A club that runs model submarines wants to film them under water from close by, and they've asked us for a cable-controlled camera boat. It floats on the pond, puts a camcorder 500 mm down and brings it back up, within half a minute each way, with the lens looking dead ahead all the time. It has to go ahead, go astern and turn on the spot. They want a live picture on their own 1.2 GHz receiver on the bank, some light for murky water, and a boat they can still spot at dusk. It should look at home next to their submarines.

The camcorder is theirs: 1.3 kg, 90 wide, 93 high and 235 long with its battery, with a 1/4-20 tripod socket underneath. The lens axis is 12 mm to one side of that socket and 37 mm above the base. It runs on its own battery and has a wired remote that must work from the bank. Everything else runs off a 12 V battery on shore. Mostly fresh water, now and then the sea, and it will bump into the bank. It travels in a car with the camera aboard, so keep it within 700 long, 230 wide and 450 high, and under 12 kg. Any one lifting point has to hold the whole boat by itself, and at least 100 N, and the camera must not drop when the power is off.

We need one this year and no series after it. It'll be built by a small model-engineering shop: one person at a bench with hand tools for assembly, and no moulds or press tools.

The designer's answer:

**What goes down and what stays up**

Radio at 1.2 GHz hardly passes through water, so transmitter and aerial stay on the hull. Only the camcorder goes down, in a dry box, with a cable for picture, remote and lamps.

Heights below are measured from the ground under the skids. The boat should float at about 227 mm. The box's underside is at 47, so at full drop it is 227 − 47 + 500 = 680 mm deep, at 6.7 kPa. The other load cases are the box hanging in air, and the whole boat, 10 kg × 9.81 = 98 N, on one lifting eye.

**Three short rails, because a long one won't fit**

A camera on a bare line would turn as it sinks, so it needs a guide. A single pole with 500 mm of travel is already taller than the 450 mm limit. Two telescoping stages of 250 mm each need rails about 340 long: travel, 62 between rollers, and 30 for rollers and stops. Those would stand far above the 256 mm deck.

Three stages do it with rails 244 long. Their strokes are 148, 171 and 181, together 500 mm. They are pairs of 20 × 10 aluminium channels behind the box.

**A line that pulls far ahead of its guides**

The line must hang over the box's centre, 166 mm ahead of the rails. Sliding shoes lock when friction exceeds spacing / (2 × lever). On the carriage that is 33 / (2 × 166) = 0.10, which plastic on wet aluminium can easily reach. So each stage runs on four flanged acetal rollers, 62, 43 and 33 apart from the top stage down. Shims under their axles take out the side play.

**A box that only just sinks**

A round tube resists pressure better, but there is little to resist. A 5 mm acrylic wall spanning 85.5 mm sees 0.0067 × 85.5² / 8 = 6.1 N mm per mm, or 1.5 MPa. Flat sheet also gives plain faces for camera tray, ballast and carriage, so the box is flat-sided: 128 × 301, and 125.5 high. The lid closes on a 3 mm cord in a 2.3 mm groove. Its 16 M4 screws pull on brass cross dowels, so tightening them loads no cemented joint.

With its fittings the box displaces about 5.2 litres and is ballasted to 5.6 kg, so it sinks with 4 N. Two stainless bars do most of that. Trim plates of about 0.1 kg in water do the rest, with one more for the sea.

**A winch for a wet box that survives a dry one**

The stowed box is still under water, so the normal lift is small. In air the spool must hold 5.6 × 9.81 × 0.0073 = 0.40 N m before friction. A 12 V worm gear motor gives 0.5 N m at 30 rpm, and its worm should hold the box with the power off. The line moves at 0.5 × 2π × 7.3 = 23 mm/s, so 500 mm takes 22 s.

A limiter holds the motor to 0.65 N m, which is 0.65 / 0.0073 = 89 N in a 400 N line. One switch stops the winch when the carriage is home. Another stops it when the line goes slack, through a sprung arm that carries the sheave. For transport, two 8 mm brass pins lock the ballast bars to the frame.

**Pushing and turning**

A rudder does nothing at rest, so a reversible 60 mm fan across the bow turns the boat. It sits 252 mm ahead of the middle. Its thrust, about 0.4 N, is an estimate.

The stern propeller is 48 mm across and needs 0.013 N m at 2,700 rpm. Driven directly at 8,000 rpm it would ask nine times that, 0.12 N m, far beyond a small motor. A 14:42 gear pair solves this. Seal and washers bring the shaft to 0.022 N m, so the motor gives 0.0073. Of the 10.8 W that go in (12 V × 0.9 A), about 7 W become heat, so the pod is aluminium and passes it to the water. The shaft runs in two sintered bushes behind a lip seal. A barred shroud keeps the cable out of the blades.

**Floating, standing and being lifted**

Five 8 mm ribs under a 3 mm spine carry everything. Closed-cell foam, 4.5 litres, fills the hull from 183 mm up to the deck, well above the ballast, so the boat should right itself; a capsize in the tank has to show it. A 12 × 2 rim takes the bumps. Eight uprights lead down to two skids.

Each lifting eye pulls on the 1 mm cowling through a 38 mm doubler. Treated as a half-round arch, the cowling alone would see 0.18 × 100 × 39.5 = 711 N mm. If only the doubler's length works, less its two holes, that is 711 / 5.2 = 137 MPa, below the sheet's yield of at least 160. That is too little margin for a lift, so each eye has a 2 mm band over the cowling, as wide as the doubler is long and screwed to the spine on both sides. By itself the band sees 0.18 × 100 × 41 / 20.8 = 35 MPa.

Each of its feet passes 50 N to two M3 screws, 6 mm outside the band's wall, and bends with 50 × 6 / 20.8 = 14 MPa. The foot's edge, 4 mm further out, pries on the screws: 50 + 50 × 6 / 4 = 125 N, or 63 N each, which is little for M3 in 3 mm of aluminium. The spine works hardest, where only 14 mm of it is left beside the winch. Between its ribs it sees 50 × 29 × 76 / 105 = 1,050 N mm, and less a screw hole that is 1,050 / 16.5 = 64 MPa. The port transport pin is stowed aft of the bands, clear of their feet.

The rounded cowling, bow cone and turret give the submarine look, and the turret lifts a yellow beacon to 400 mm.

**One cable to the bank**

Three spring-centred reversing switches and a master switch sit in a printed hand controller, behind a 2 A fuse. The floating cable has twelve cores and a screen: three motor pairs, the outboard's doubled, a supply pair, and two cores for the remote. It ends in a junction box under the cowling. The camera box's own lead is coiled, with 54 turns that gather in a tube on the carriage.

**Work for one bench**

With one boat and no moulds, each family follows its shape. Frame plates and decks are laser-cut 5052 in four thicknesses, so they arrive with their outlines done; rim and legs are bent from flat bar. Uprights and telescopic rails are sawn 6063 sections. Pod, spool and collar are turned. Brackets with features in several directions are printed in PA12, and the winch's housing and the junction box get epoxy paint over their pores. Acrylic panels are milled, for square edges that take cement. Motors, switches, seals, glands and lamps are bought.

**Building it and getting the camera out**

Ribs, spine and rails come first, then winch and junction box, decks and rim, floats from below, drives, skids, camera box and cowling. On trestles, the box comes off by one plug, one line snap and two thumb screws. With the lid's 16 screws out, one long bolt frees the camera tray.

**Check against the brief**

- Size: met, at 620 long, 206 wide over the rivet heads and 400 high, against 700 × 230 × 450. In the car the transport pins stay within that width. Their ball catches sit 46 mm from the heads, so a pin drawn out to its catch, with its ring standing 14 mm off, reaches 42 + 46 + 14 = 102 mm from the middle, or 204 for both. Catches near the tips would make the boat about 283 wide, even without the rings.
- Mass: met on the estimate of 10 kg, against 12; to be weighed.
- Drop and time: met by calculation, 500 mm in 22 s, against 30. Going down, the coiled lead and slack arm may take 2.2 N of the box's 4 N, so this needs a tank test.
- Lens dead ahead: guided all the way, but not met at full thrust, which tips it down with the bow. I estimate 0.4 degrees of roll at full drop; to be tested.
- Ahead, astern and turning on the spot: provided; to be tested are the thrust, and the sideways drift in a turn, since the fan pushes only at the bow.
- Picture, remote, lamps and beacon: provided; radio range and visibility to be tested.
- Camcorder: fits, with 2 mm each side in the box's mouth, 267 mm of mouth for its 235 length, and 4.5 mm above, or 2.6 with the thickest floor sheet.
- 12 V supply: met, 1.6 A in all at full work, under the 2 A fuse.
- Lifting: met by calculation, 100 N on either eye with at most 64 MPa in band, feet and spine; to be proof-loaded. The aft band also holds the cowling's flanges on both sides, which would otherwise have no screw for 127 mm.
- Power off: in the car the pins hold the box. In air the worm has to hold 0.40 N m, and its gears bear 1.0; that it can't be driven back is to be tested with the full box hanging.
- Sea: the box gets 5.2 × 0.025 = 0.13 kg lighter, and one more trim plate restores 0.1 of that, which leaves 3.7 N; corrosion where stainless steel or brass meets aluminium is to be tested.
- Bumps: to be tested.
- Looks: for the club to judge.
- Assembly by hand: screws, rivets, cement and small press fits suit it, but the legs are TIG-welded to the skids. The shop has to say whether it can weld or must buy that in.

These points stay open:

- A fully flooded box takes in 2 kg of water or more, against a reserve of 1.1 to 1.5 kg. The boat then sinks and is recovered by its cable. To keep it afloat, the hull must gain at least 2 − 1.1 = 0.9 litres of foam.
- Hoisting the box in air, with friction, may come close to the winch's rated 0.5 N m, so ashore the pins carry it. The motor's current in a dry hoist is to be measured.
- Full thrust with the camera down dips the bow by a few degrees. A question for the club: is that all right, or do they want a slower drive setting for filming?
- The whole boat landing on a single leg would bring that leg to about its yield. The skid normally shares the load. The legs should still become 3 mm thick instead of 2, which cuts the stress to (2/3)² = 0.44 of that.

Still to do:

1. Before the legs are bent: draw them 3 mm thick, with M3 × 6 screws instead of M3 × 5.
2. Before the first lift: pull each eye with 200 N. The spine then sees 2 × 64 = 128 MPa, still below its yield.
3. Before release: get the club's answer on the tilted lens. The model below has no slower drive setting yet.

design.py (build123d, millimetres) builds the pieces and their assembly, and ends with product, the parts list, where each made piece names the folder of its shop programs. Its other words: bodies: what moves as one, the first standing still; joins: how the copies of a body hold; joints: a tree, each at 0 in the pose drawn; holds_by: the pair that keeps a setting, or hand, or load; lifted: off the floor for this move; stops: copies that meet at the end of a range; loops: pins that close a linkage; couples: gears, screws, belts and cables; followers: pushed along until they touch; springs: their two ends; cables: drawn only; order: each copy with the way it comes from, and how far; show: about six seconds of the product at work; along: threaded on before the wire is fixed; beside: lies by the product; yearly: how many are made in a year; spec: the ratings, loads, sizes and flows of such a product; drives: what moves each axis; tools: tool points with their payload; balances: it walks, flies, swims or balances. Part 1 of 5:

FILE: design.py
"""Cable-controlled camera boat: a floating hull with an outboard, a turning thruster and a winch that lowers a camcorder 500 mm."""
from collections import namedtuple
from math import acos, atan2, cos, degrees, hypot, pi, radians, sin, sqrt, tan

from build123d import *


X, Y, Z = Vector(1, 0, 0), Vector(0, 1, 0), Vector(0, 0, 1)
SIDES = (1, -1)  # port, starboard; the bow is at -y
UP = (Align.CENTER, Align.CENTER, Align.MIN)
DOWN = (Align.CENTER, Align.CENTER, Align.MAX)
CLEAR = {2: 2.4, 2.5: 2.8, 3: 3.4, 4: 4.5}  # clearance holes, ISO 273
PITCH = {2: 0.4, 2.5: 0.45, 3: 0.5, 4: 0.7, 6: 0.75, 8: 1, 10: 0.75, 12: 1.5}  # from M6 on, the fine threads of inserts, lamps, socket and glands
PILOT = {2.2: 1.8, 2.9: 2.4}  # for tapping screws
RIVET_D, RIVET_HOLE = 3, 3.1
SKIN, PLATE, THICK, BAR = 1, 2, 3, 8  # the four aluminium thicknesses

# ---- Deck
LENGTH, BEAM, HEIGHT = 620, 200, 400
END_Y = (LENGTH - BEAM) / 2
RIBS_Y = (-END_Y, -105, 0, 127, END_Y)
DECK_L = 2 * END_Y + BAR
DECK_Z, FLAT_X, CAMBER = 256, 51, 25  # the flat middle of the deck, and the fall of its sides
SPINE_Z = DECK_Z - THICK
RIB_Z, RIB_EAR_X, RIB_SEAT = 233, 82, 6
RIB_WINDOW = (23.5, 9.5, 17, 9)  # x, height, width, depth
RIB_HOLE_Z, STEM_SCREW_X, FAN_SCREW_X, SPINE_SCREW_X = 241, 10, 46, 22
RIM_Z, RIM_H, RIM_SCREW_Z = 224, 12, 228.5
RIM_R = BEAM / 2 - PLATE  # inside
RIM_JOINTS_Y, RIM_GAP, RIM_RIVET_Y = (53, 160), 0.2, -155
FISH_L, FISH_W, FISH_PITCH = 24, 9, 14
SIDE_DECK_W, STRAP_W, STRAP_L, STRAP_HOLES = 50.6, 10, 48, (7, 41)  # down the slope
DECK_STRIP_W, DECK_STRIP_BAYS = 7, {"fore": (0, 1), "middle": (2,), "aft": (3,)}  # along the side decks' inner edges, between the straps
END_DECK_Y = END_Y + BAR / 2 + 0.2
END_DECK_FALL, END_DECK_DROOP, END_DECK_R, END_DECK_BEND = 13.5, 25, RIM_R - 0.3, 3
STEM_R, STEM_W, STEM_T, STEM_HALF = 82, 12, 6, 41
STEM_RIM_ANGLE, CONE_SCREWS = 21, (18, 32)
CONE_D, CONE_TIP_D, CONE_L, CONE_TIP_AT, CONE_NOTCH_H = 40, 6, 64, 49, 32

# ---- Cowling and what stands on it
COWL_R, COWL_Z, FLANGE_SCREW_X = 40, 260, 46
COWL_SEAMS_Y = RIBS_Y[1:3]
BANDS_Y, BAND_W = (RIBS_Y[0], *COWL_SEAMS_Y, RIBS_Y[-1]), 8
FLANGE_PLATES_Y, FLANGE_PLATE_L, FLANGE_PLATE_W, FLANGE_PLATE_PITCH, AFT_SCREW_Y = (-153,), 44, 8, 34, 170
COWL_SCREWS_Y = (*[y - s * FLANGE_PLATE_PITCH / 2 for y in FLANGE_PLATES_Y for s in SIDES], AFT_SCREW_Y)
VENTS_Y, VENT_ANGLE, VENT_L, VENT_W = (-9, 122), 41, 18, 6
END_TAB_X, END_TAB_W = 31, 6
EDGING_R, EDGING_T, ARCH_R = (33, 38.8), 3, (35, 37.5)
EYES_Y, EYE_SPAN, EYE_WIRE, EYE_TOP, EYE_FOOT = (-88, 22), 24, 3, 335, 291
EYE_POST_D, EYE_POST_H, EYE_CAP = 16, 15, (14, 3)
DOUBLER_W, DOUBLER_L = 10, 38
EYE_BAND_SCREW_X = 47  # their heads pass clear of the band's bends
TURRET_Y, TURRET_D, TURRET_WALL, TURRET_Z, TURRET_EYE_Z = 160, 55, 2.5, 280, 293
COLLAR_Z, COLLAR_D, COLLAR_H, COLLAR_BORE, SPIGOT_H = 338, 56, 16, 46, 5
COLLAR_SCREW_ANGLE, COLLAR_GROOVE = -25, (54, 2.5, 4.5)  # diameter, from and to
DOME_D, DOME_H, DOME_KNEE, DOME_TOP_R, DOME_ROOM_R = 54, 42, (19, 28), 4, 8
BEACON_H = 8.6  # LED 5 mm
TURRET_PLUG_H, TURRET_PLUG_WALL, TURRET_BASE, TURRET_LEG_X, TURRET_FOOT_X, TURRET_NUT_X = 23, 3, (46, 18, 5), 16, 10, 21.6
BEACON_PLUG, BEACON_PLUG_Z = (6, 8, 20), 283
ANTENNA_Y, ANTENNA_TOP = 82, 338
SMA_D, SMA_PITCH, SMA_L, SMA_GRIP, SMA_FLATS, SMA_ELBOW, SMA_NOTCH = 6.35, 0.706, 11, 4.5, 8, (10, -5), 9.4  # SMA bulkhead jack, 1/4-36 UNS, IEC 61169-15
PIN_D, PIN_L, PIN_HOLE, PIN_HOLE_AT, PIN_POINT = 8, 115, 3.5, 4.5, (3, 8)
DETENT, DETENT_AT, DETENT_SUNK, DETENT_GRIP, DETENT_BALL = (4, 5), 46, 0.25, 0.02, (3, 0.8)  # a sprung ball, near enough to the head that a drawn pin stays within the beam; the ball's diameter and stroke
PINS_Y, CLIP_Y, CLIP_H, PIN_ROLL = (84, -64), 137, 9, (30, -65)  # port, starboard
RING_R, RING_WIRE, LINK_L, LINK_W, LINK_T, LINKS, JUMP_R = 8.5, 2, 9, 5, 1.1, 13, 2.8

# ---- Lower frame
POSTS_Y, POST_X, POST_Z = (*RIBS_Y[:3], 103), 70, 48
RAIL_Z = POST_Z - THICK
LEG_W, LEG_R, LEG_SCREW_X, LUG_X = 15, 9, 78.5, 82
SKID_D, SKID_WALL, SKID_X, SKID_Y = 12, 1.5, 91, (-260, 155)
GUARD_Z, GUARD_Y, GUARD_W, GUARD_R, GUARD_END_Y = 122, -232, 8, 6, -204
EYE_SCREW_R, EYE_SCREW_WIRE, EYE_SCREW_H = 5.5, 2.5, 7.5
LOCKS_Y = (15, -120)  # port, starboard: near an upright, and clear of the lamps' leads
STERN_EYE_Y = 93

# ---- Floats
# Closed-cell board, 4.5 litres. The craft floats at its rim and a little by the stern; the foam goes on up to the deck, as its reserve.
FOAM_T, FLOAT_HALF, FLOAT_Y, END_FLOAT_R, BOW_FLOAT_R, STERN_FLOAT_Y = 25, {"upper": 95, "lower": 87}, (-218, 84), 80, 87, 134
FLOAT_Z = RIB_Z - 2 * FOAM_T
DECK_FLOAT_H, FORE_FLOAT_L, SIDE_FLOAT_L, SIDE_FLOAT_X, SIDE_FLOATS_Y = 18, 96, 72, 39, (-52.5, 40.5, 170)
FLOAT_STRAPS_Y, FLOAT_SCREW_X, FLOAT_STRAP_L, FLOAT_STRAP_W, PAD_X = RIBS_Y[::2], 38, 92, 12, 20
FLOAT_SPACER_D, FLOAT_SPACER_WALL, PAD = 8, 1, (12, 6)
LINE_WELL, FAN_WELL, FAN_WELL_D = (-10, 14, -76, -50), (26, -232), 10

# ---- Telescopic rails
MAST_Y, MAST_Z, MAST_L = POSTS_Y[-1], 3, 244
CHANNEL_W, CHANNEL_H, CHANNEL_T, STAGE_PITCH = 20, 10, 2, 12
WEBS_X = [POST_X - BAR / 2 - k * STAGE_PITCH for k in range(4)]  # fixed rail, outer stage, inner stage, carriage
STOP_D, STOP_IN, STOP_END = 6, 6, 4
STOPS_Z = (MAST_Z + STOP_END, MAST_Z + MAST_L - STOP_END)
# The line pulls 166 ahead of the rails. Sliding shoes would lock themselves there, so each stage runs on four rollers, turned to 0.2 under the channel as it is delivered.
# A shim of 0.1 to 0.6 under each axle takes up the side play to 0.05. At full drop the camera then rolls 0.4 degrees, and its lens sways 1.7 to each side.
ROLLER_D, ROLLER_W, ROLLER_RIM, ROLLER_BORE, SIDE_PLAY = CHANNEL_W - 2 * CHANNEL_T - 0.2, 7, (19.6, 1.6), 4, 0.05
AXLE_D, AXLE_BASE, AXLE_STUD, AXLE_THREAD, AXLE_HOLE, AXLE_SHIM = 3.92, (9, 1.2), 4, 3, 3.1, 0.3
ROLLER_REACH, ROLLER_BACK = (ROLLER_D + STOP_D) / 2, STAGE_PITCH - CHANNEL_H - SIDE_PLAY - ROLLER_RIM[1]  # from a stop; from its own web
# The higher a stage, the longer the box's lever on it, and the further apart its rollers: a bump of 40 N at full drop puts 145, 135 and 70 N on a roller, and 110 MPa at most into a flange.
ROLLER_BASES, SPARE = (62, 43, 33), 4  # outer stage, inner stage, carriage; home is so far short of the fixed rails' upper stops
ROLLERS_Z = [(top - base, top) for base, top in zip(ROLLER_BASES, [STOPS_Z[1] - ROLLER_REACH - short for short in (SPARE, 0, 0)])]
STROKES = [low - ROLLER_REACH - STOPS_Z[0] for low, _ in ROLLERS_Z]
DROP = sum(STROKES)
TIE_W, TIE_OFFSETS, RAIL_SCREWS_Z = 8, (10, 5, 0), (70, 170)
CARRIAGE_Z, CARRIAGE_TOP, CARRIAGE_DEPTH, THUMB_X, THUMB_L, THUMBS_Z = 84, ROLLERS_Z[2][1] + 5, 24, 13, 8, (96, 138)

# ---- Camera box
BOX_W, BOX_Y, BOX_Z, LID_Z = 128, (-214, 87), 47, 164.5
BOX_L, BOX_MID = BOX_Y[1] - BOX_Y[0], sum(BOX_Y) / 2
WALL_T, HEAVY_T, FLANGE_T, LID_T = 5, 15, 17, 8  # cast sheet, which strays by a tenth and 0.4; the flange is faced to size
WALL_H = LID_Z - FLANGE_T - BOX_Z
BOX_TOP, FLOOR_TOP = LID_Z + LID_T, BOX_Z + HEAVY_T
FLOOR_L = BOX_L - WALL_T - HEAVY_T
FLOOR_MID = BOX_Y[0] + WALL_T + FLOOR_L / 2
LID_SCREW_IN, SEAL_IN, MOUTH_IN, SEAL_R, SEAL_CORD, SEAL_GROOVE = 5.5, 13, 17, 10, 3, (4, 2.3)
# The lid's screws run in cross dowels, which lie in blind holes outside the seal and bear up against the flange: 9 MPa at 0.3 N m, 28 at 1 N m, and no bond is loaded.
DOWEL, DOWEL_HOLE, DOWEL_DOWN, LID_SCREW_DEEP, WASHER = (6, 10), (6.1, 12.5), 7.5, 12.5, (4.3, 9, 0.8)
INSERT = (6, 6)  # thumb screws and tray run in brass inserts, M4 inside, screwed into tapped holes and locked with epoxy
FLOOR_HOLD = 6  # of the M3 threads under the floor: 6.6 of sheet stay above the drill's tip, 4.7 in the thinnest
RAMP_Y, RAMP_L, RAMP_H, RAMP_RUN, RAMP_W, RAMP_TOE = -185, 30, 6.5, 4, 9, 0.5  # these steer the rising box's nose in between the bottom rails, from 6 to each side
PORT_X, PORT_Z, PORT_D, PORT_T, PORT_BORE, WINDOW_D, WINDOW_T = 22, 104, 82, 8, 62, 74, 4
LAMP_BAR, LAMP_BAR_Y, LAMPS_X, LAMP_SCREW = (64, 22, 14), -224, (-22, 0, 22), (11, -205.5)
BALLAST_W, BALLAST_T, BALLAST_X, BALLAST_Y, BALLAST_SCREWS = 20, 20, 52, (-194, 46), (-105, -25, 25, 105)
BALLAST_HOLE, BALLAST_RECESS, SMALL_WASHER = 4, (8, 6.5), (3.2, 7, 0.5)  # 0.5 of play round each screw, for the 0.12 by which the floor grows at each end over 20 K
BALLAST_L, BALLAST_MID = BALLAST_Y[1] - BALLAST_Y[0], sum(BALLAST_Y) / 2
LOCK_HOLE, LOCK_SINK = 8.2, 13
# The box weighs 4 N in fresh water. At full drop the coiled lead and its drag on the rollers take 1.8 N of that at most; the slack arm needs 0.4 N.
# Each trim plate weighs 0.1 kg in water. Three suit a camcorder of 1.3 kg, none one of 1.6; the studs take six, for one of 1.0. Sea water asks one more.
TRIM_PLATE, TRIM_PLATES, TRIM_STUD = (100, 70, 70, CLEAR[3]), 3, 25  # length, width, pitch and hole; the stud's length
LAMP_GLAND_AT, SOCKET_AT = (-8, -180), (13, 73)  # in the floor; in the rear wall, so that nothing is wired to the lid
SOCKET_FLANGE, SOCKET_TAIL, SOCKET_HOLE, SOCKET_RECESS = 3, 12, 10.2, (20, 7)  # M8 connector, IEC 61076-2-104
PLUG_THREAD, PLUG_H, PLUG_ELBOW = 6.5, 19, (24, 14.5)  # over the socket; where the lead leaves
SOCKET_CAP_AT, SOCKET_CAP_THREAD, SOCKET_CAP_H = (SOCKET_AT[0], 55), 4.5, 6  # the cap shuts the socket when the box is sunk alone; until then it waits in a blind hole under it
TRAY_W, TRAY_T, TRAY_Y, TRAY_SLIDE, TRIPOD_AT = 80, 5, (-167, 54), 15, (10, -90)
KEEPER_Y, KEEPER_SHOULDER, TRAY_BOLT_Y, TRAY_BOLT, TRAY_BOLT_STUD, TRAY_BOLT_THREAD = -157, (5.5, 6), 46, (12, 85), 11, 9
TRIPOD_D, TRIPOD_L, TRIPOD_HEAD, TRIPOD_RECESS = 6.35, 7, (12, 2), (13, 2.5)  # camera screw 1/4-20 UNC, ISO 1222
CAMERA_Z, CAMERA_BACK = FLOOR_TOP + TRAY_T, 5
JACKS, JACK_X, JACK_L, JACK_GRIP = {"Video plug": (3.5, 95), "Remote plug": (2.5, 115)}, -35, 12, 20  # diameter and height
BAIL_W, SNAP_R, SNAP_L, SNAP_WIRE = 20, 2.6, 12, 1.2

# ---- Winch
SPOOL_D, SPOOL_W, SPOOL_FLANGE, SPOOL_X, SPOOL_SHAFT, LINE_D = 14, 10, (24, 1.5), -4.5, 6, 0.6
LINE_R = (SPOOL_D + LINE_D) / 2
GUIDE_Y = 17  # from the spool's axis to where the line hangs
WINCH_Y, WINCH_Z, WINCH_X = BOX_MID - GUIDE_Y, 257, -9  # the gearbox's face
WINCH_HOLES = [(y, z) for y in (-8, 25) for z in (-9, 9)]  # of the 46 x 32 worm gear motor
# The gear motor is shut in: the reel frame is the lid of its cover, with a gasket between them and a lip seal on the shaft.
COVER_ROOM, COVER_Y, COVER_WALL, COVER_RIM, COVER_FLANGE, COVER_PITCH = (86.5, 33, 25.5), 28, 2, (3.5, 7), 8, 38
COVER_ENTRY, WINCH_SEAL = (-24, 50), (12, 2)
COVER_GASKET_T, COVER_GAP, COVER_LAND, COVER_LAND_PLAY = 3, 2, 6, 0.3  # the gasket is closed-cell EPDM sponge; a land at each screw sets its squeeze
REEL_T, REEL_Y, REEL_H, CHEEK_X, REEL_EAR_X, REEL_TIP_Y = 4, (-18.5, 35), 30, 11, 23, -34
REEL_WALL, REEL_EAR_T, GUIDE_Z, GUIDE_D, GUIDE_T = 4.5, 7, -13, 2, 3
SWITCH_PITCH, SWITCH_T, SWITCH_L, SWITCH_TOP = 9.5, 6.4, 19.8, 7.3
LEVER_AT, LEVER, LEVER_ROLLER, LEVER_FREE, LEVER_BOTTOM = (-8.6, 7.6), (16, 0.3, 3.6), (4.8, 3.4), 12.5, 2  # the roller's diameter and rise
LEVER_PRESSED, LEVER_EASED = 3.5, 11.5  # midway between switching and bottoming; just off its rest
ROLLER_AT = {angle: Vector(LEVER_AT) + Vector(LEVER[0], LEVER_ROLLER[1]).rotate(Axis.Z, angle) for angle in (LEVER_PRESSED, LEVER_EASED)}
SWITCH_REACH = {angle: at.Y + LEVER_ROLLER[0] / 2 for angle, at in ROLLER_AT.items()}
# The line rises from the spool, turns over a grooved sheave and hangs from it. Taut, it pulls the sheave's arm down on two ledges, which take all its load, and away from the switch.
# Under 0.4 N the spring lifts the arm, whose tail then presses the switch with 0.8 N at most. These places are (y, z) from the spool's axis.
SHEAVE_R, SHEAVE_D, SHEAVE_W, SHEAVE_GROOVE, SHEAVE_BORE = (GUIDE_Y - LINE_R) / 2, 13, 4, (0.8, 2.8), 3.1  # to the line's middle; the groove's width at root and rim
SHEAVE_AT, PIVOT_AT, SHEAVE_GAP = (LINE_R + SHEAVE_R, 19.5), (33, 19.5), 0.25  # the fork shuts the groove closer than the line is thick
ARM_PIN_D, ARM_PIN_GRIP, SHEAVE_PIN_L, PIVOT_PIN_L, PIVOT_HOLE, PIVOT_LUG, PIVOT_SEATS = 3, 0.1, 10, 24, 3.2, (8, 8), (2.3, 6)  # both pins sit in blind holes, and the frame shuts them in; the pivot's depth in frame and cheek
ARM_PLAY, ARM_FORK, ARM_TAIL_X, ARM_T, ARM_HUB, ARM_TAIL, ARM_SWING = 0.3, (3.5, 22, 13), -2.6, 6, 7.6, 16, 8.5  # the fork's ends and height; from the pivot to the switch's roller; degrees
LEDGE_Y, LEDGE_T, LEDGES_X, SLACK_SEAT_X = (7, 21.5), 4, (-2.4, 3.5), 4
ARM_SPRING, ARM_SPRING_AT, ARM_SPRING_SEAT, ARM_SPRING_ROOM = (0.3, 4, 12, 19.5, 10), (7, 18), 1, 4.6  # wire, outside, coils, free and fitted length: 1.1 N, 0.85 lifted; x and y
SLACK_SWITCH = (PIVOT_AT[0] + ARM_TAIL + ROLLER_AT[LEVER_EASED].X, PIVOT_AT[1] - ARM_T / 2 - SWITCH_REACH[LEVER_EASED])
# A cam on the carriage slides past the home switch, so no overrun can crush it. Its slots give 4 up and down and 0.9 sideways: it is set to stop the box with the lock pins' holes in line.
# The lid is then 2.5 short of its pads (1 with the thickest sheet); the pads stand 2 proud of the screws beside them, and meet it before the rails' stops do.
HOME_SWITCH = (24, BOX_Y[1] + PLATE + 0.5, 249)
CAM_FACE, CAM_KNEE = HOME_SWITCH[0] - SWITCH_REACH[LEVER_PRESSED], HOME_SWITCH[2] - ROLLER_AT[LEVER_PRESSED].X
CAM_X, CAM_Z, CAM_T, CAM_NOSE_T, CAM_RAMP, CAM_SLOT, CAM_SCREWS_Z, CAM_WASHER = (2, 16), (196, 231), 4, 7, (3, 6), (11, 4.8), (205, 221), (3.2, 9, 0.8)

# ---- Outboard
POD_X, POD_Y, POD_Z, POD_D, POD_BORE = 0.5, 162, 128, 62, 57
POD_BAY, POD_GEAR_D, POD_GEAR_END, POD_L, POD_NECK_D, POD_SHOULDER, POD_WAIST = 60, 40, 76, 108, 20, 64, (20.5, 87)
POD_LID_T, POD_SPIGOT, POD_LID_ROOM, POD_SCREW_AT, POD_RING_AT, POD_RING = 4, 13, (30, 9), 3.5, 10, (54, 2, 2.65)
POD_MOUTH, POD_LEAD_IN = (58.8, 5.6), 20  # the O-ring passes the screw holes untouched, and a cone leads it into the bore
PLATE_SCREW_X, MOTOR_SCREW_X = 24, 8
MODULE, PINION_TEETH, WHEEL_TEETH, BACKLASH = 0.5, 14, 42, 0.08
MOTOR_UP = MODULE * (PINION_TEETH + WHEEL_TEETH) / 2 + 0.1  # with room for the laser-cut plate's scatter
WHEEL_AT, WHEEL_W, WHEEL_HUB = 63, 4, (10, 6)
SHAFT_D, SHAFT_L, SHAFT_THREAD, SHAFT_SEAL, DRIVE_PIN_D = 3.97, 68, 9, (11, 4), 1.5
INNER_BUSH_D, OUTER_BUSH_D, BUSH_L, BUSH_GRIPS = 7, 8, 8, (0.03, 0.03)  # reamed, bored; each is pressed against a shoulder; a washer and the seal shut them in
PROP_AT, PROP_PITCH, PROP_HUB, PROP_SLOT = POD_L + 1, 29, (14, 15), 3.5
WHEEL_PIN_AT, PROP_PIN_AT = WHEEL_AT + WHEEL_W + WHEEL_HUB[1] / 2, PROP_AT + PROP_SLOT - DRIVE_PIN_D / 2
BLADE = ((6, 9, 2.2), (12, 13, 1.8), (18, 16, 1.5), (22, 12, 1.3), (24, 6, 1.2))  # radius, chord, thickness: 2.7 N of thrust for 0.013 N m
SHROUD_SLEEVE, SHROUD_RING, SHROUD_BORE, SHROUD_END, SHROUD_WALL, SHROUD_BAR, SHROUD_BARS = (57, 68), (106, 128), 51, 137, 2.2, 3, 6
STRUT_Y, STRUT_W, STRUT_T, STRUT_Z, STRUT_PITCH, CLAMP_SCREW_Z, CLAMP_EAR = 186, 20, 6, 163, 11, 169, 13

# ---- Turning thruster: a 60 mm fan, with a reversible gear motor in a sealed can behind it
FAN, FAN_T, FAN_PITCH, FAN_BORE, FAN_HUB = 60, 15, 50, 57, 29
FAN_X, FAN_Y, FAN_Z = -35, -252, 176
FAN_PLATE, FAN_NECK_Y, FAN_TAB = 63, (-246, -234), (33, 12)
FAN_MOTOR_AT, FAN_MOTOR_D, FAN_MOTOR_L, FAN_SHAFT, FAN_FLAT = 2.5, 15.8, 39, (3, 11.5), (2.5, 7.5)  # its face, from the frame's back; the flat's height and length
CAN_D, CAN_BORE, CAN_L, CAN_NOSE, CAN_SEAT, CAN_RING, CAN_CAP, CAN_SOCKET = 19, 16, 49, 3.6, (5.6, 2.8), 1.5, (2, 5), 8

# ---- Junction box
JBOX, JBOX_Y, JBOX_Z, JBOX_WALL, JBOX_POST, JBOX_EAR_X = (54, 74, 40), 47, 238, 2, 7, 32.5
JBOX_SCREW = (JBOX[0] / 2 - 5, JBOX[1] / 2 - 5)
GASKET_T, GASKET_SQUEEZE = 2, 0.4
BOARD, BOARD_Z, BOARD_SCREW = (48, 54, 1.6), 246, (20, 23)
SOCKET_H, SOCKET_PITCH = 7, 2.5  # JST XH
SOCKETS = {"tether": (11, 0, 22), "outboard": (2, -14, 13), "beacon": (2, 14, 13), "transmitter": (3, -14, 2), "camera": (5, 10, -14),
           "fan": (2, -7, -13.5), "winch": (2, -10, -23), "home": (2, 0, -23), "slack": (2, 10, -23)}  # poles, x, y
SOCKET_POLES = sorted({poles for poles, _, _ in SOCKETS.values()})
# The box is sealed with epoxy paint inside and out, and the board is lacquered. Every entry is 35 or more above the water, in a grommet that grips its lead by 0.5 or more.
ENTRIES = {"winch": (-10, -1, 271), "slack": (0, -1, 262), "fan": (10, -1, 262), "home": (14, -1, 271), "beacon": (14.5, 1, 271),
           "antenna": (-14.5, 1, 263), "camera": (-13.5, 1, 272.5), "outboard": (14.5, 1, 262)}  # x, which end, z
GROMMETS = {"Grommet": (2.5, ("winch", "slack", "fan", "home", "beacon")), "Small grommet": (2, ("antenna",)), "Large grommet": (3, ("camera", "outboard"))}  # bore, and what enters by it
GROMMET_HOLE, GLAND_HOLE, TETHER_Z = 6, 12.2, 267
TETHER_D, LEAD_D, CLAMP_ARM, CLAMP_WALL, CLIP_LIFT = 6.3, 4, 10, 3, 4  # the tether is LiYCY 12 x 0.14
# The coiled lead is 189 long closed, and the full drop draws it out to 3.6 times that, with 0.6 to 1.3 N (for a shear modulus of 10 to 20 MPa).
# It gathers in a tube on the carriage, and runs through a fairlead on the inner stage, which keep it off the ties.
COILED_D, LEAD_COIL_R, LEAD_TURNS, LEAD_COIL_Z, LEAD_CLAMP_Z, LEAD_BOSS_D = 3.5, 7, 54, 54, 257, 6.6
TUBE_D, TUBE_BORE, TUBE_Z, TUBE_FLOOR, TUBE_FLARE, TUBE_LUG, TUBE_SCREW_X, TUBE_SCREWS_Z = 22, 19.6, 46, 2, (0.8, 4), (10, 4.2), 4.5, (117, 184)
LEAD_AT = (ENTRIES["camera"][0], BOX_Y[1] + PLATE + TUBE_D / 2)
FAIRLEAD_SCREW_X = 11
TETHER_DROP_Y = RIBS_Y[3] + BAR / 2 + 10
ELBOW_OUT, ELBOW_REACH, ELBOW_D, ELBOW_BORE = 10, 32, 13, 7  # the outboard's lead leaves upward by an elbow gland, straight to its clip, 26 behind the moving ties

# ---- Shore set
SHORE = Location((250, 72, 0), (0, 0, -3))  # the controller lies here
CASE, CASE_X, CASE_WALL, CASE_FLOOR, CASE_POST = (158, 38, 38), -18, 2, 3, 8
LADDER_X, LADDER_W, LADDER_FOOT, LADDER_Z, LADDER_END = 37.5, 16, 30, 17, -218
LADDER_RISE, LADDER_RAMP, LADDER_DROP, LADDER_R = 25, 56, 50, 6
RUNGS_Y, RUNG_W, RUNG_NOTCH = (-84, -174), 15, 5
GRIP, GRIP_R, GRIP_CHAMFER, GRIP_AT = (152, 28), 10, 2.5, (-3, -204)
TOGGLES_X, TOGGLE_Z, FUSE_X, CASE_GLAND = (-55, -28, -1, 26), 28, 53, (14, 17)
PILOTS, CASE_BOSS, CASE_CHAMFER = ((-66, 32), (-41, 32)), (-25, 30, 11, 0.8), 1.8  # the boss's x, z, diameter and height
REMOTE = Location((166, 214, 0), (0, 0, 13))
SLEEVE_D, SLEEVE_L, SLEEVE_BORE = 14, 35, TETHER_D  # tether floats, which grip the cable
COIL_AT, COIL_R, COIL_STEP, COIL_SPAN = (207, -128), 90, 10.5, (220, 1871)
COIL_FLOATS = (240, 298, 417, 508, 629, 745, 858, 957, 1075, 1203, 1401, 1490, 1685)  # degrees round the coil
COIL_SLACK = {508: 17, 858: 8}
HANK_AT, HANK_R, HANK_STEP = (126, 108), 25, 3  # the remote's spare lead
SCREEN_STUD = (-52, 30)


# ======== Ways of drawing

Drilled = namedtuple("Drilled", "at along d depth tap sink", defaults=(0, 0))


def aim(at, way, across=None):
    """A place whose z points that way."""
    return Location(Plane(origin=at, z_dir=way, x_dir=across))


def through(at, along, d, depth):
    """A hole tapped right through."""
    return Drilled(at, along, d, depth, depth)


def blind(at, along, d, screw):
    """A tapped hole for a screw that goes in so deep."""
    return Drilled(at, along, d, screw + 3.2 * PITCH[d], screw + 1.6 * PITCH[d])


def drill(holes):
    """Cuts holes in the piece in hand: plain, tapped (the core runs on under the thread), or with a 90 degree countersink."""
    for hole in holes:
        with Locations(aim(hole.at, hole.along)):
            Cylinder(hole.d / 2, hole.tap or hole.depth, align=UP, mode=Mode.SUBTRACT)
            if 0 < hole.tap < hole.depth:
                Cylinder((hole.d - PITCH[hole.d]) / 2, hole.depth, align=UP, mode=Mode.SUBTRACT)
            if hole.sink:
                Cone(hole.sink / 2, 0, hole.sink / 2, align=UP, mode=Mode.SUBTRACT)


def walk(start, heading, steps):
    """Place and heading at each joint of a bent strip's middle line. A step is a straight length, or (angle to the left, radius)."""
    marks = [(Vector(start), heading)]
    for step in steps:
        at, way = marks[-1]
        ahead = X.rotate(Axis.Z, way)
        if isinstance(step, tuple):
            arm = ahead.rotate(Axis.Z, -90 if step[0] > 0 else 90) * step[1]
            marks.append((at - arm + arm.rotate(Axis.Z, step[0]), way + step[0]))
        else:
            marks.append((at + ahead * step, way))
    return marks


def bent(path, thick):
    """The section of a strip that is bent along path = (start, heading, steps)."""
    marks = walk(*path)
    with BuildSketch() as section:
        with BuildLine():
            edges = [[at + Y.rotate(Axis.Z, way) * side * thick / 2 for at, way in marks] for side in SIDES]
            for edge in edges:
                for a, b, (_, way), step in zip(edge, edge[1:], marks, path[2]):
                    if isinstance(step, tuple):
                        TangentArc(a, b, tangent=X.rotate(Axis.Z, way))
                    else:
                        Line(a, b)
            Line(edges[0][0], edges[1][0])
            Line(edges[0][-1], edges[1][-1])
        make_face()
    return section.sketch


def block(x0, x1, y0, y1, z0, z1, mode=Mode.ADD):
    with Locations(((x0 + x1) / 2, (y0 + y1) / 2, (z0 + z1) / 2)):
        Box(abs(x1 - x0), abs(y1 - y0), abs(z1 - z0), mode=mode)


def window(x0, x1, y0, y1, radius=3):
    with Locations(((x0 + x1) / 2, (y0 + y1) / 2)):
        RectangleRounded(abs(x1 - x0), abs(y1 - y0), radius, mode=Mode.SUBTRACT)


def pierce(d, *places):
    with Locations(*places):
        Circle(d / 2, mode=Mode.SUBTRACT)


def half_section(points):
    """Half the section of a round piece, from (radius, z) corners; (radius, z, r) is reached by an arc of radius r."""
    with BuildSketch(Plane.XZ) as section:
        with BuildLine():
            for a, b in zip(points, points[1:] + points[:1]):
                if len(b) > 2:
                    RadiusArc(a[:2], b[:2], b[2])
                else:
                    Line(a[:2], b)
        make_face()
    return section.sketch


def teeth(count):
    """Involute teeth at 20 degrees, the first on +x."""
    pitch_r = MODULE * count / 2
    base_r, root_r, tip_r = pitch_r * cos(radians(20)), pitch_r - 1.25 * MODULE, pitch_r + MODULE
    involute = lambda r: tan(acos(base_r / r)) - acos(base_r / r)
    half = lambda r: (pi * MODULE / 2 - BACKLASH) / (2 * pitch_r) + involute(pitch_r) - involute(max(r, base_r))
    spot = lambda r, side, k: X.rotate(Axis.Z, degrees(side * half(r)) + 360 * k / count) * r
    with BuildSketch() as wheel:
        with BuildLine():
            for k in range(count):
                for side in SIDES:
                    ThreePointArc(spot(root_r, side, k), spot(pitch_r, side, k), spot(tip_r, side, k))
                Line(spot(tip_r, -1, k), spot(tip_r, 1, k))
                Line(spot(root_r, 1, k), spot(root_r, -1, k + 1))
        make_face()
    return wheel.sketch


# ======== Deck

SLOPE_Z = DECK_Z - SKIN / cos(radians(CAMBER))  # where the ribs' slope begins


def slope(side, down, y, above=0):
    """A place on the ribs' slope: so far down it, and so far above it."""
    normal, fall = Z.rotate(Axis.Y, side * CAMBER), (X * side).rotate(Axis.Y, side * CAMBER)
    return aim(Vector(side * FLAT_X, y, SLOPE_Z) + fall * down + normal * above, normal, fall)


RIB_H = SPINE_Z - RIB_Z
FAN_TAB_SCREWS = ((FAN_SCREW_X, RIB_HOLE_Z), (WEBS_X[0] - STOP_IN, STOPS_Z[1]))  # in the fourth rib, the outer hole takes the fixed rail
RIB_HOLES = [hole for s in SIDES for hole in (
    through((s * SPINE_SCREW_X, 0, RIB_H), -Z, 3, RIB_H - RIB_WINDOW[1] - RIB_WINDOW[3] / 2 + 1),
    blind((s * FLANGE_SCREW_X, 0, RIB_H), -Z, 3, 6),
    *[blind(slope(s, u, 0).position - Z * RIB_Z, -Z.rotate(Axis.Y, s * CAMBER), 3, 6) for u in STRAP_HOLES],
    blind((s * RIM_R, 0, RIM_SCREW_Z - RIB_Z), -X * s, 3, 6),
    Drilled((s * POST_X, 0, RIB_SEAT), -Z, CLEAR[4], RIB_SEAT),
    blind((s * FLOAT_SCREW_X, 0, 0), Z, 4, 8),
    *[through((s * x, -BAR / 2, z - RIB_Z), Y, 3, BAR) for x, z in ((STEM_SCREW_X, RIB_HOLE_Z), *FAN_TAB_SCREWS)])]


def rib_outline():
    top = lambda x: SLOPE_Z - RIB_Z - (x - FLAT_X) * tan(radians(CAMBER))
    step, ear = FLAT_X + 0.2, RIM_Z - RIB_Z
    with BuildSketch() as outline:
        Polygon((0, 0), (RIB_EAR_X, 0), (RIB_EAR_X, ear), (RIM_R, ear), (RIM_R, top(RIM_R)), (step, top(step)), (step, RIB_H), (0, RIB_H), align=None)
        with Locations((POST_X, RIB_SEAT + RIB_H / 2)):
            Rectangle(BAR, RIB_H, mode=Mode.SUBTRACT)  # seat of the upright's screw
        with Locations(RIB_WINDOW[:2]):
            RectangleRounded(*RIB_WINDOW[2:], 2, mode=Mode.SUBTRACT)
        mirror(about=Plane.YZ)
    return outline.sketch


def make_rib():
    with BuildPart() as rib:
        extrude(Plane.XZ * rib_outline(), BAR / 2, both=True)
        drill(RIB_HOLES)
    return rib.part


COWL_SCREWS = [(s * FLANGE_SCREW_X, y) for y in COWL_SCREWS_Y for s in SIDES]
EYE_LEGS_Y = [y + k * EYE_SPAN for y in EYES_Y for k in (0, 1)]
EYE_BAND_SCREWS = [(s * EYE_BAND_SCREW_X, y) for y in EYE_LEGS_Y for s in SIDES]
CLIP_AT, ANTENNA_AT = (FLANGE_SCREW_X, CLIP_Y), (-FLANGE_SCREW_X, ANTENNA_Y)
REEL_SCREWS = [(0, WINCH_Y + REEL_TIP_Y + 2), *[(REEL_EAR_X, WINCH_Y + y) for y in (REEL_Y[0] + 10, REEL_Y[1] - 10)]]
JBOX_EARS = [(s * JBOX_EAR_X, JBOX_Y) for s in SIDES]
TURRET_FEET = [(s * TURRET_FOOT_X, TURRET_Y) for s in SIDES]
STRUT_TOPS = [(0, STRUT_Y + s * STRUT_PITCH / 2) for s in SIDES]
SPINE_HOLES = [*[through((*at, THICK), -Z, 3, THICK) for at in (*COWL_SCREWS, CLIP_AT, *EYE_BAND_SCREWS, *REEL_SCREWS, *JBOX_EARS, *TURRET_FEET)], Drilled((*ANTENNA_AT, THICK), -Z, 6.5, THICK),
               *[Drilled((s * SPINE_SCREW_X, y, THICK), -Z, CLEAR[3], THICK, sink=6.8) for y in RIBS_Y for s in SIDES]]


def spine_outline():
    with BuildSketch() as outline:
        Rectangle(2 * FLAT_X, DECK_L)
        window(-37, 37, RIBS_Y[0] + 10, RIBS_Y[1] - 14)
        window(-37, CHEEK_X + REEL_T + 3, WINCH_Y + REEL_Y[0] - 1, RIBS_Y[2] - 5, 1)  # winch
        window(-JBOX[0] / 2 - 0.5, JBOX[0] / 2 + 0.5, JBOX_Y - JBOX[1] / 2 - 0.5, MAST_Y)  # junction box
        window(-37, 37, MAST_Y - 12, RIBS_Y[3] - 8)  # over the rails
        window(-37, 0, ANTENNA_Y - 5, MAST_Y)  # antenna's lead
        window(-30, 30, RIBS_Y[3] + 5.5, TURRET_Y - 9)  # tether and outboard lead
        for s in SIDES:
            window(s * 10, s * 37, TURRET_Y + 10, RIBS_Y[4] - 10)
            with Locations(*[(s * END_TAB_X, e * END_Y) for e in SIDES]):
                Rectangle(END_TAB_W + 0.4, PLATE + 0.3, mode=Mode.SUBTRACT)
        pierce(CLEAR[3], *STRUT_TOPS, *[(s * FLANGE_SCREW_X, y) for y in RIBS_Y for s in SIDES])
    return outline.sketch


def make_spine():
    with BuildPart() as spine:
        extrude(spine_outline(), THICK)
        drill(SPINE_HOLES)
    return spine.part


def side_deck_outline():
    with BuildSketch() as outline:
        with Locations((0.4 + SIDE_DECK_W / 2, 0)):
            Rectangle(SIDE_DECK_W, DECK_L)
        pierce(CLEAR[3], *[(u, y) for u in STRAP_HOLES for y in RIBS_Y])
    return outline.sketch


def make_side_deck():
    with BuildPart() as deck:
        extrude(side_deck_outline(), SKIN)
    return deck.part


def strap_outline():
    with BuildSketch() as outline:
        with Locations((1.5 + STRAP_L / 2, 0)):
            RectangleRounded(STRAP_L, STRAP_W, 1)
        pierce(CLEAR[3], *[(u, 0) for u in STRAP_HOLES])
    return outline.sketch


def make_strap():
    with BuildPart() as strap:
        extrude(strap_outline(), THICK)
    return strap.part


def deck_strip_outline(which):
    bay = DECK_STRIP_BAYS[which][0]
    with BuildSketch() as outline:
        with Locations((0.4 + DECK_STRIP_W / 2, 0)):
            Rectangle(DECK_STRIP_W, RIBS_Y[bay + 1] - RIBS_Y[bay] - STRAP_W - 0.6)
    return outline.sketch


def deck_strip(which):
    with BuildPart() as strip:
        extrude(deck_strip_outline(which), SKIN)
    return strip.part


def make_fore_deck_strip():
    return deck_strip("fore")


def make_middle_deck_strip():
    return deck_strip("middle")


def make_aft_deck_strip():
    return deck_strip("aft")


# The end deck's origin is the top of its inner edge; it falls toward -y.
FALL = Plane.XY.rotated((END_DECK_FALL, 0, 0))
END_DECK_WING, END_DECK_FLAT = 60, FLAT_X - 1
END_DECK_STEPS = [END_DECK_WING, (-END_DECK_DROOP, END_DECK_BEND), 2 * END_DECK_FLAT, (-END_DECK_DROOP, END_DECK_BEND), END_DECK_WING]
END_DECK_PATH = (Vector(-END_DECK_FLAT, -SKIN / 2) - walk((0, 0), END_DECK_DROOP, END_DECK_STEPS)[2][0], END_DECK_DROOP, END_DECK_STEPS)
END_CENTRE = END_DECK_Y - END_Y  # of the rim's half circle
END_DECK_SCREWS = [(0, -v) for v in CONE_SCREWS]


def make_end_deck():
    with BuildPart() as blank:
        extrude(Plane(origin=(0, 0, 0), x_dir=X, z_dir=-FALL.y_dir) * bent(END_DECK_PATH, SKIN), BEAM, both=True)
        with BuildSketch():
            with Locations((0, END_CENTRE)):
                Circle(END_DECK_R)
            Rectangle(BEAM, BEAM, align=(Align.CENTER, Align.MAX), mode=Mode.INTERSECT)
        extrude(amount=BEAM, both=True, mode=Mode.INTERSECT)
    with BuildPart() as deck:  # cut in the flat, so its edge stands square to the sheet
        add(Solid.thicken(Shell(blank.faces().filter_by(lambda f: f.normal_at().Z > 0.8)), -SKIN))
        drill([Drilled(FALL.from_local_coords(at), -FALL.z_dir, CLEAR[3], SKIN) for at in END_DECK_SCREWS])
    return deck.part


STEM_RIM_WAYS = [(-Y).rotate(Axis.Z, s * STEM_RIM_ANGLE) for s in SIDES]


def make_stem():  # carries the end deck and the round of the rim
    face, low = END_DECK_Y - END_Y - BAR / 2, RIM_Z - DECK_Z
    with BuildPart() as stem:
        with BuildSketch(Plane.XY.offset(low)):
            with Locations((0, END_CENTRE)):
                Circle(RIM_R)
                Circle(STEM_R, mode=Mode.SUBTRACT)
            Rectangle(2 * STEM_HALF, BEAM, align=(Align.CENTER, Align.MAX), mode=Mode.INTERSECT)
        extrude(amount=-low)
        with BuildSketch(FALL):
            Rectangle(STEM_W, STEM_R + 2, align=(Align.CENTER, Align.MAX))
        extrude(amount=-SKIN - STEM_T)
        block(-STEM_SCREW_X - 4, STEM_SCREW_X + 4, face, face - 4, RIB_HOLE_Z - 5 - DECK_Z, 0)
        block(-STEM_W, STEM_W, face, 10, low, 0, Mode.SUBTRACT)
        block(-STEM_W, STEM_W, 0, END_CENTRE - STEM_R + 2, low, RIB_Z - DECK_Z, Mode.SUBTRACT)  # room for the float
        split(bisect_by=FALL.offset(-SKIN), keep=Keep.BOTTOM)
        drill([Drilled((s * STEM_SCREW_X, face, RIB_HOLE_Z - DECK_Z), -Y, CLEAR[3], 4) for s in SIDES])
        drill([Drilled(FALL.from_local_coords(at), -FALL.z_dir, CLEAR[3], SKIN + STEM_T) for at in END_DECK_SCREWS])
        drill([Drilled(Vector(0, END_CENTRE, RIM_SCREW_Z - DECK_Z) + way * RIM_R, -way, PILOT[2.9], 9) for way in STEM_RIM_WAYS])
    return stem.part


RIM_MID = RIM_R + PLATE / 2
RIM_LEGS = {"bow": END_Y + RIM_JOINTS_Y[0] - RIM_GAP / 2, "stern": END_Y - RIM_JOINTS_Y[1] - RIM_GAP / 2}
RIM_PATH = {end: ((-RIM_MID, leg), -90, [leg, (180, RIM_MID), leg]) for end, leg in RIM_LEGS.items()}
RIM_SIDE_L, RIM_SIDE_Y = RIM_JOINTS_Y[1] - RIM_JOINTS_Y[0] - RIM_GAP, sum(RIM_JOINTS_Y) / 2


def rim_holes(end):
    """The origin is the centre of the half circle, at the screws' height."""
    ribs = [y + END_Y for y in RIBS_Y[:3]] if end == "bow" else [0]
    rivets = [RIM_LEGS[end] + (RIM_GAP - FISH_PITCH) / 2, *([RIM_RIVET_Y + END_Y] if end == "bow" else [])]
    return [*[Drilled((s * BEAM / 2, y, 0), -X * s, CLEAR[3], PLATE + 0.1) for y in ribs for s in SIDES],
            *[Drilled(way * BEAM / 2, -way, CLEAR[3], PLATE + 0.1) for way in STEM_RIM_WAYS],
            *[Drilled((s * BEAM / 2, y, 0), -X * s, RIVET_HOLE, PLATE) for y in rivets for s in SIDES]]


def rim(end):
    with BuildPart() as strip:
        extrude(Plane.XY.offset(RIM_Z - RIM_SCREW_Z) * bent(RIM_PATH[end], PLATE), RIM_H, dir=Z)
        drill(rim_holes(end))
    return strip.part


def make_bow_rim():
    return rim("bow")


def make_stern_rim():
    return rim("stern")


SIDE_RIM_HOLES = [Drilled((PLATE / 2, RIBS_Y[3] - RIM_SIDE_Y, 0), -X, CLEAR[3], PLATE),
                  *[Drilled((PLATE / 2, s * (RIM_SIDE_L + RIM_GAP - FISH_PITCH) / 2, 0), -X, RIVET_HOLE, PLATE) for s in SIDES]]


def make_side_rim():
    with BuildPart() as strip:
        with Locations((0, 0, RIM_Z - RIM_SCREW_Z)):
            Box(PLATE, RIM_SIDE_L, RIM_H, align=UP)
        drill(SIDE_RIM_HOLES)
    return strip.part


def link_outline(length, width, pitch, hole):
    """A flat link with a hole near each end."""
    with BuildSketch() as outline:
        RectangleRounded(length, width, 2)
        pierce(hole, (pitch / 2, 0), (-pitch / 2, 0))
    return outline.sketch


FISH_PLATE = (FISH_L, FISH_W, FISH_PITCH, RIVET_HOLE)


def make_fish_plate():
    with BuildPart() as plate:
        extrude(link_outline(*FISH_PLATE), SKIN)
    return plate.part


CONE_HALF = degrees(atan2((CONE_D - CONE_TIP_D) / 2, CONE_L))
CONE_LIE = Vector(0, -1, 0).rotate(Axis.X, -CONE_HALF)  # square to the line on which it lies
CONE_PROFILE = [(0, 0), (CONE_TIP_D / 2 - 1, 0), (CONE_TIP_D / 2 + 1 * tan(radians(CONE_HALF)), -1), (CONE_D / 2, -CONE_L), (0, -CONE_L)]
CONE_HOLES = [blind(Vector(0, -CONE_TIP_D / 2, 0) + (-Z).rotate(Axis.X, -CONE_HALF) * (CONE_TIP_AT - v), -CONE_LIE, 3, 5) for v in CONE_SCREWS]


def make_cone():
    with BuildPart() as cone:
        revolve(half_section(CONE_PROFILE), Axis.Z)
        drill(CONE_HOLES)
    return cone.part


# ======== Cowling; origins lie at deck height

COWL_RISE = COWL_Z - DECK_Z
COWL_ENDS = {"fore": (-DECK_L / 2, COWL_SEAMS_Y[0] - 0.1), "middle": (COWL_SEAMS_Y[0] + 0.1, COWL_SEAMS_Y[1] - 0.1), "aft": (COWL_SEAMS_Y[1] + 0.1, DECK_L / 2)}
FLANGE_HOLES = [(*at, CLEAR[3]) for at in (*COWL_SCREWS, CLIP_AT, *EYE_BAND_SCREWS, *[(s * FLANGE_SCREW_X, y) for y in RIBS_Y for s in SIDES])]
TURRET_HOLE = TURRET_D + 0.8


def hoop_path(layer):
    """Flange, half round, flange: layer 0 is the cowl, layer 1 the band on it."""
    r, z, knee = COWL_R + (layer - 0.5) * SKIN, (layer + 0.5) * SKIN, 1.5 * SKIN
    side = [FLAT_X - r - knee, (90, knee), COWL_RISE - z - knee]
    return (-FLAT_X, z), 0, [*side, (-180, r), *side[::-1]]


def cowl(which):
    y0, y1 = COWL_ENDS[which]
    mid, mine = (y0 + y1) / 2, lambda y: y0 - 1 < y < y1 + 1
    with BuildPart() as shell:
        extrude(Plane.XZ * bent(hoop_path(0), SKIN), (y1 - y0) / 2, both=True)
        drill([Drilled((x, y - mid, SKIN), -Z, d, SKIN) for x, y, d in FLANGE_HOLES if mine(y)])
        drill([Drilled((0, y - mid, COWL_RISE + COWL_R), -Z, CLEAR[3], 2 * SKIN) for y in EYE_LEGS_Y if mine(y)])
        for y in filter(mine, VENTS_Y):
            with BuildSketch(Plane(origin=(0, y - mid, COWL_RISE), x_dir=X.rotate(Axis.Y, VENT_ANGLE), z_dir=Z.rotate(Axis.Y, VENT_ANGLE))):
                SlotOverall(VENT_L, VENT_W)
            extrude(amount=COWL_R + 1, mode=Mode.SUBTRACT)
        if mine(ANTENNA_Y):  # the cowl lifts off past the antenna's jack
            with BuildSketch():
                with Locations((-FLAT_X, ANTENNA_Y - mid)):
                    SlotCenterToCenter(2 * (FLAT_X - FLANGE_SCREW_X), SMA_NOTCH)
            extrude(amount=SKIN, mode=Mode.SUBTRACT)
        if mine(TURRET_Y):  # the opening is cut in the flat, so its edge stands square to the sheet
            inside = shell.faces().filter_by(GeomType.CYLINDER).filter_by(lambda f: abs(f.radius - COWL_R + SKIN) < 0.01)[0]
            patch = (inside & Solid.make_cylinder(TURRET_HOLE / 2, 2 * COWL_R, Plane(origin=(0, TURRET_Y - mid, COWL_RISE)))).faces()[0]
            thicken(patch, 2 * SKIN, both=True, mode=Mode.SUBTRACT)
    return shell.part


def make_fore_cowl():
    return cowl("fore")


def make_middle_cowl():
    return cowl("middle")


def make_aft_cowl():
    return cowl("aft")


def make_seam_band():
    with BuildPart() as band:
        extrude(Plane.XZ * bent(hoop_path(1), SKIN), BAND_W / 2, both=True)
        drill([Drilled((s * FLANGE_SCREW_X, 0, 2 * SKIN), -Z, CLEAR[3], SKIN) for s in SIDES])
    return band.part


EYE_BAND_R, EYE_BAND_KNEE = COWL_R + PLATE / 2, 1.5 * PLATE
EYE_BAND_TURN = degrees(acos((SKIN + PLATE / 2 + EYE_BAND_KNEE - COWL_RISE) / (EYE_BAND_R + EYE_BAND_KNEE)))  # each knee runs straight into the round
EYE_BAND_SIDE = [FLAT_X - (EYE_BAND_R + EYE_BAND_KNEE) * sin(radians(EYE_BAND_TURN)), (EYE_BAND_TURN, EYE_BAND_KNEE)]
EYE_BAND_PATH = ((-FLAT_X, SKIN + PLATE / 2), 0, [*EYE_BAND_SIDE, (-2 * EYE_BAND_TURN, EYE_BAND_R), *EYE_BAND_SIDE[::-1]])


def make_eye_band():  # takes the lift from the eye to the spine; it is drilled after bending
    with BuildPart() as band:
        extrude(Plane.XZ * bent(EYE_BAND_PATH, PLATE), DOUBLER_L / 2, both=True)
        drill([Drilled((0, k * EYE_SPAN / 2, COWL_RISE + COWL_R + PLATE), -Z, CLEAR[3], 2 * PLATE) for k in SIDES])
        drill([Drilled((s * EYE_BAND_SCREW_X, k * EYE_SPAN / 2, SKIN + PLATE), -Z, CLEAR[3], PLATE) for k in SIDES for s in SIDES])
    return band.part


FLANGE_PLATE = (FLANGE_PLATE_L, FLANGE_PLATE_W, FLANGE_PLATE_PITCH, CLEAR[3])


def make_flange_plate():
    with BuildPart() as plate:
        extrude(link_outline(*FLANGE_PLATE), SKIN)
    return plate.part


def arch_outline(inner, outer):
    with BuildSketch() as outline:
        with Locations((0, COWL_RISE - COWL_R)):
            SlotCenterToCenter(2 * COWL_R, 2 * outer, rotation=90)
            if inner:
                SlotCenterToCenter(2 * COWL_R, 2 * inner, rotation=90, mode=Mode.SUBTRACT)
        Rectangle(BEAM, BEAM, align=(Align.CENTER, Align.MIN), mode=Mode.INTERSECT)
    return outline.sketch


def end_plate_outline(notched):
    with BuildSketch() as outline:
        add(arch_outline(0, EDGING_R[1]))
        with Locations(*[(s * END_TAB_X, 0) for s in SIDES]):
            Rectangle(END_TAB_W, 2 * THICK)
        if notched:  # for the cone
            RectangleRounded(CONE_D + 1, 2 * CONE_NOTCH_H, 4, mode=Mode.SUBTRACT)
    return outline.sketch

def make_fore_end_plate():
    with BuildPart() as plate:
        extrude(end_plate_outline(True), PLATE)
    return plate.part


def make_aft_end_plate():
    with BuildPart() as plate:
        extrude(end_plate_outline(False), PLATE)
    return plate.part


def make_edging():
    with BuildPart() as edging:
        extrude(arch_outline(*EDGING_R), EDGING_T)
    return edging.part


def make_arch():
    with BuildPart() as arch:
        extrude(arch_outline(*ARCH_R), PLATE)
    return arch.part


EYE_LEG = EYE_TOP - EYE_WIRE / 2 - EYE_SPAN / 2 - EYE_FOOT
EYE_THREADS = (19, 8)  # the longer one takes the post


def make_lifting_eye():
    with BuildPart() as eye:
        with BuildLine(Plane.YZ) as path:
            Line((0, 0), (0, EYE_LEG))
            JernArc((0, EYE_LEG), (0, 1), EYE_SPAN / 2, -180)
            Line((EYE_SPAN, EYE_LEG), (EYE_SPAN, 0))
        with BuildSketch():
            Circle(EYE_WIRE / 2)
        sweep(path=path.line)
    return eye.part


EYE_POST_THREAD = 7
EYE_POST_HOLES = [Drilled((0, 0, EYE_POST_H), -Z, EYE_WIRE + 0.2, EYE_POST_H - EYE_POST_THREAD), through((0, 0, 0), Z, EYE_WIRE, EYE_POST_THREAD)]


def make_eye_post():  # screwed onto the wire: the nut below clamps the cowl against it
    with BuildPart() as post:
        Cylinder(EYE_POST_D / 2, EYE_POST_H, align=UP)
        chamfer(post.edges().sort_by(Axis.Z)[-1], 1)
        drill(EYE_POST_HOLES)
    return post.part


DOUBLER = (DOUBLER_L, DOUBLER_W, EYE_SPAN, CLEAR[3])


def make_doubler():
    with BuildPart() as bar:
        extrude(link_outline(*DOUBLER), THICK)
    return bar.part


TURRET_BORE = TURRET_D - 2 * TURRET_WALL
TURRET_HOLES = [Drilled((s * TURRET_D / 2, 0, TURRET_EYE_Z - TURRET_Z), -X * s, CLEAR[3], TURRET_WALL + 0.2) for s in SIDES]


def make_turret():
    with BuildPart() as tube:
        Cylinder(TURRET_D / 2, COLLAR_Z - TURRET_Z, align=UP)
        Hole(TURRET_BORE / 2)
        drill(TURRET_HOLES)
    return tube.part


SPIGOT_R = TURRET_BORE / 2 - 0.1
COLLAR_OUTSIDE = [(SPIGOT_R - 0.5, -SPIGOT_H), (SPIGOT_R, 0.5 - SPIGOT_H), (SPIGOT_R, 0), (COLLAR_D / 2 - 0.5, 0), (COLLAR_D / 2, 0.5), (COLLAR_D / 2, COLLAR_H - 0.5), (COLLAR_D / 2 - 0.5, COLLAR_H)]
COLLAR_INSIDE = [(TURRET_BORE / 2 + 0.5, COLLAR_H), (TURRET_BORE / 2, COLLAR_H - 0.5), (TURRET_BORE / 2, COLLAR_H - SPIGOT_H - 1), (COLLAR_BORE / 2, COLLAR_H - SPIGOT_H - 1), (COLLAR_BORE / 2, -SPIGOT_H)]
COLLAR_SCREW = aim(X.rotate(Axis.Z, COLLAR_SCREW_ANGLE) * COLLAR_D / 2 + Z * (COLLAR_H - SPIGOT_H / 2 - 0.5), X.rotate(Axis.Z, COLLAR_SCREW_ANGLE))
COLLAR_HOLES = [through(COLLAR_SCREW.position, -X.rotate(Axis.Z, COLLAR_SCREW_ANGLE), 3, (COLLAR_D - TURRET_BORE) / 2 + 0.1)]


def make_collar():
    root, low, high = COLLAR_GROOVE
    with BuildPart() as collar:
        revolve(half_section(COLLAR_OUTSIDE + COLLAR_INSIDE), Axis.Z)
        revolve(half_section([(root / 2, low), (COLLAR_D, low), (COLLAR_D, high), (root / 2, high)]), Axis.Z, mode=Mode.SUBTRACT)
        drill(COLLAR_HOLES)
    return collar.part


DOME_ROOF = HEIGHT - BEACON_H + 1 - COLLAR_Z - COLLAR_H  # the lamp's flange bears here
DOME_FLANK_R = (DOME_KNEE[1] ** 2 + (DOME_D / 2 - DOME_KNEE[0]) ** 2) / (DOME_D - 2 * DOME_KNEE[0])
DOME_OUTSIDE = [(SPIGOT_R - 0.5, -SPIGOT_H), (SPIGOT_R, 0.5 - SPIGOT_H), (SPIGOT_R, 0), (DOME_D / 2, 0), (*DOME_KNEE, -DOME_FLANK_R), (DOME_TOP_R, DOME_H, -40)]
DOME_INSIDE = [(DOME_ROOM_R - 2, DOME_ROOF), (DOME_ROOM_R - 2, DOME_ROOF - 4), (DOME_ROOM_R, DOME_ROOF - 4), (COLLAR_BORE / 2, 0, 48), (COLLAR_BORE / 2, -SPIGOT_H)]
BEACON_HOLE = 5.1


def make_dome():
    with BuildPart() as dome:
        revolve(half_section([*DOME_OUTSIDE, (BEACON_HOLE / 2, DOME_H), (BEACON_HOLE / 2, DOME_ROOF), *DOME_INSIDE]), Axis.Z)
    return dome.part


def u_path(width, height, thick, inner):
    """A U that stands on its base, by its outside sizes."""
    leg, knee = height - thick - inner, (90, inner + thick / 2)
    return ((thick - width) / 2, height), -90, [leg, knee, width - 2 * (thick + inner), knee, leg]


def make_turret_bracket():  # a plug on two legs, which keeps the turret from tilting about its eye screws
    low, eye, radius = TURRET_Z - DECK_Z, TURRET_EYE_Z - DECK_Z, TURRET_BORE / 2 - 0.2
    with BuildPart() as bracket:
        Box(*TURRET_BASE, align=UP)
        with Locations((0, 0, low)):
            Cylinder(radius, TURRET_PLUG_H, align=UP)
        chamfer(bracket.edges().sort_by(Axis.Z)[-1], 1)
        with Locations((0, 0, low)):
            Cylinder(radius - TURRET_PLUG_WALL, TURRET_PLUG_H, align=UP, mode=Mode.SUBTRACT)
        for s in SIDES:
            block(s * TURRET_LEG_X, s * (TURRET_BASE[0] / 2 - 0.5), -TURRET_BASE[1] / 2, TURRET_BASE[1] / 2, 0, low + TURRET_PLUG_H - 1)
            block(s * (TURRET_NUT_X - 2.7), s * TURRET_NUT_X, -2.9, 2.9, eye - 3.2, low + TURRET_PLUG_H, Mode.SUBTRACT)  # pocket of an M3 nut
        drill([Drilled((0, 0, eye), X * s, CLEAR[3], radius) for s in SIDES])
        drill([Drilled((x, 0, 0), Z, CLEAR[3], TURRET_BASE[2]) for x, _ in TURRET_FEET])
    return bracket.part


PIN_PROFILE = [(0, 0), (PIN_D / 2 - 0.5, 0), (PIN_D / 2, 0.5), (PIN_D / 2, PIN_L - PIN_POINT[1]), (PIN_POINT[0] / 2, PIN_L), (0, PIN_L)]
PIN_HOLES = [Drilled((PIN_D / 2, 0, PIN_HOLE_AT), -X, PIN_HOLE, PIN_D), Drilled((-PIN_D / 2, 0, DETENT_AT), X, DETENT[0] - DETENT_GRIP, DETENT[1] + DETENT_SUNK + 1)]


def make_lock_pin():  # ashore it goes through a frame eye and the ballast, and its ball springs out behind that
    with BuildPart() as pin:
        revolve(half_section(PIN_PROFILE), Axis.Z)
        drill(PIN_HOLES)
    return pin.part


# ======== Lower frame

POST_L = RIB_Z - POST_Z
POST_CROSS_Z = {"front": [GUARD_Z], "middle": [], "rear": RAIL_SCREWS_Z}


def upright_holes(which):
    return [blind((0, 0, 0), Z, 4, 9), *([] if which == "rear" else [blind((0, 0, POST_L), -Z, 4, 10)]),
            *[through((BAR / 2, 0, z - POST_Z), -X, 3, BAR) for z in POST_CROSS_Z[which]]]
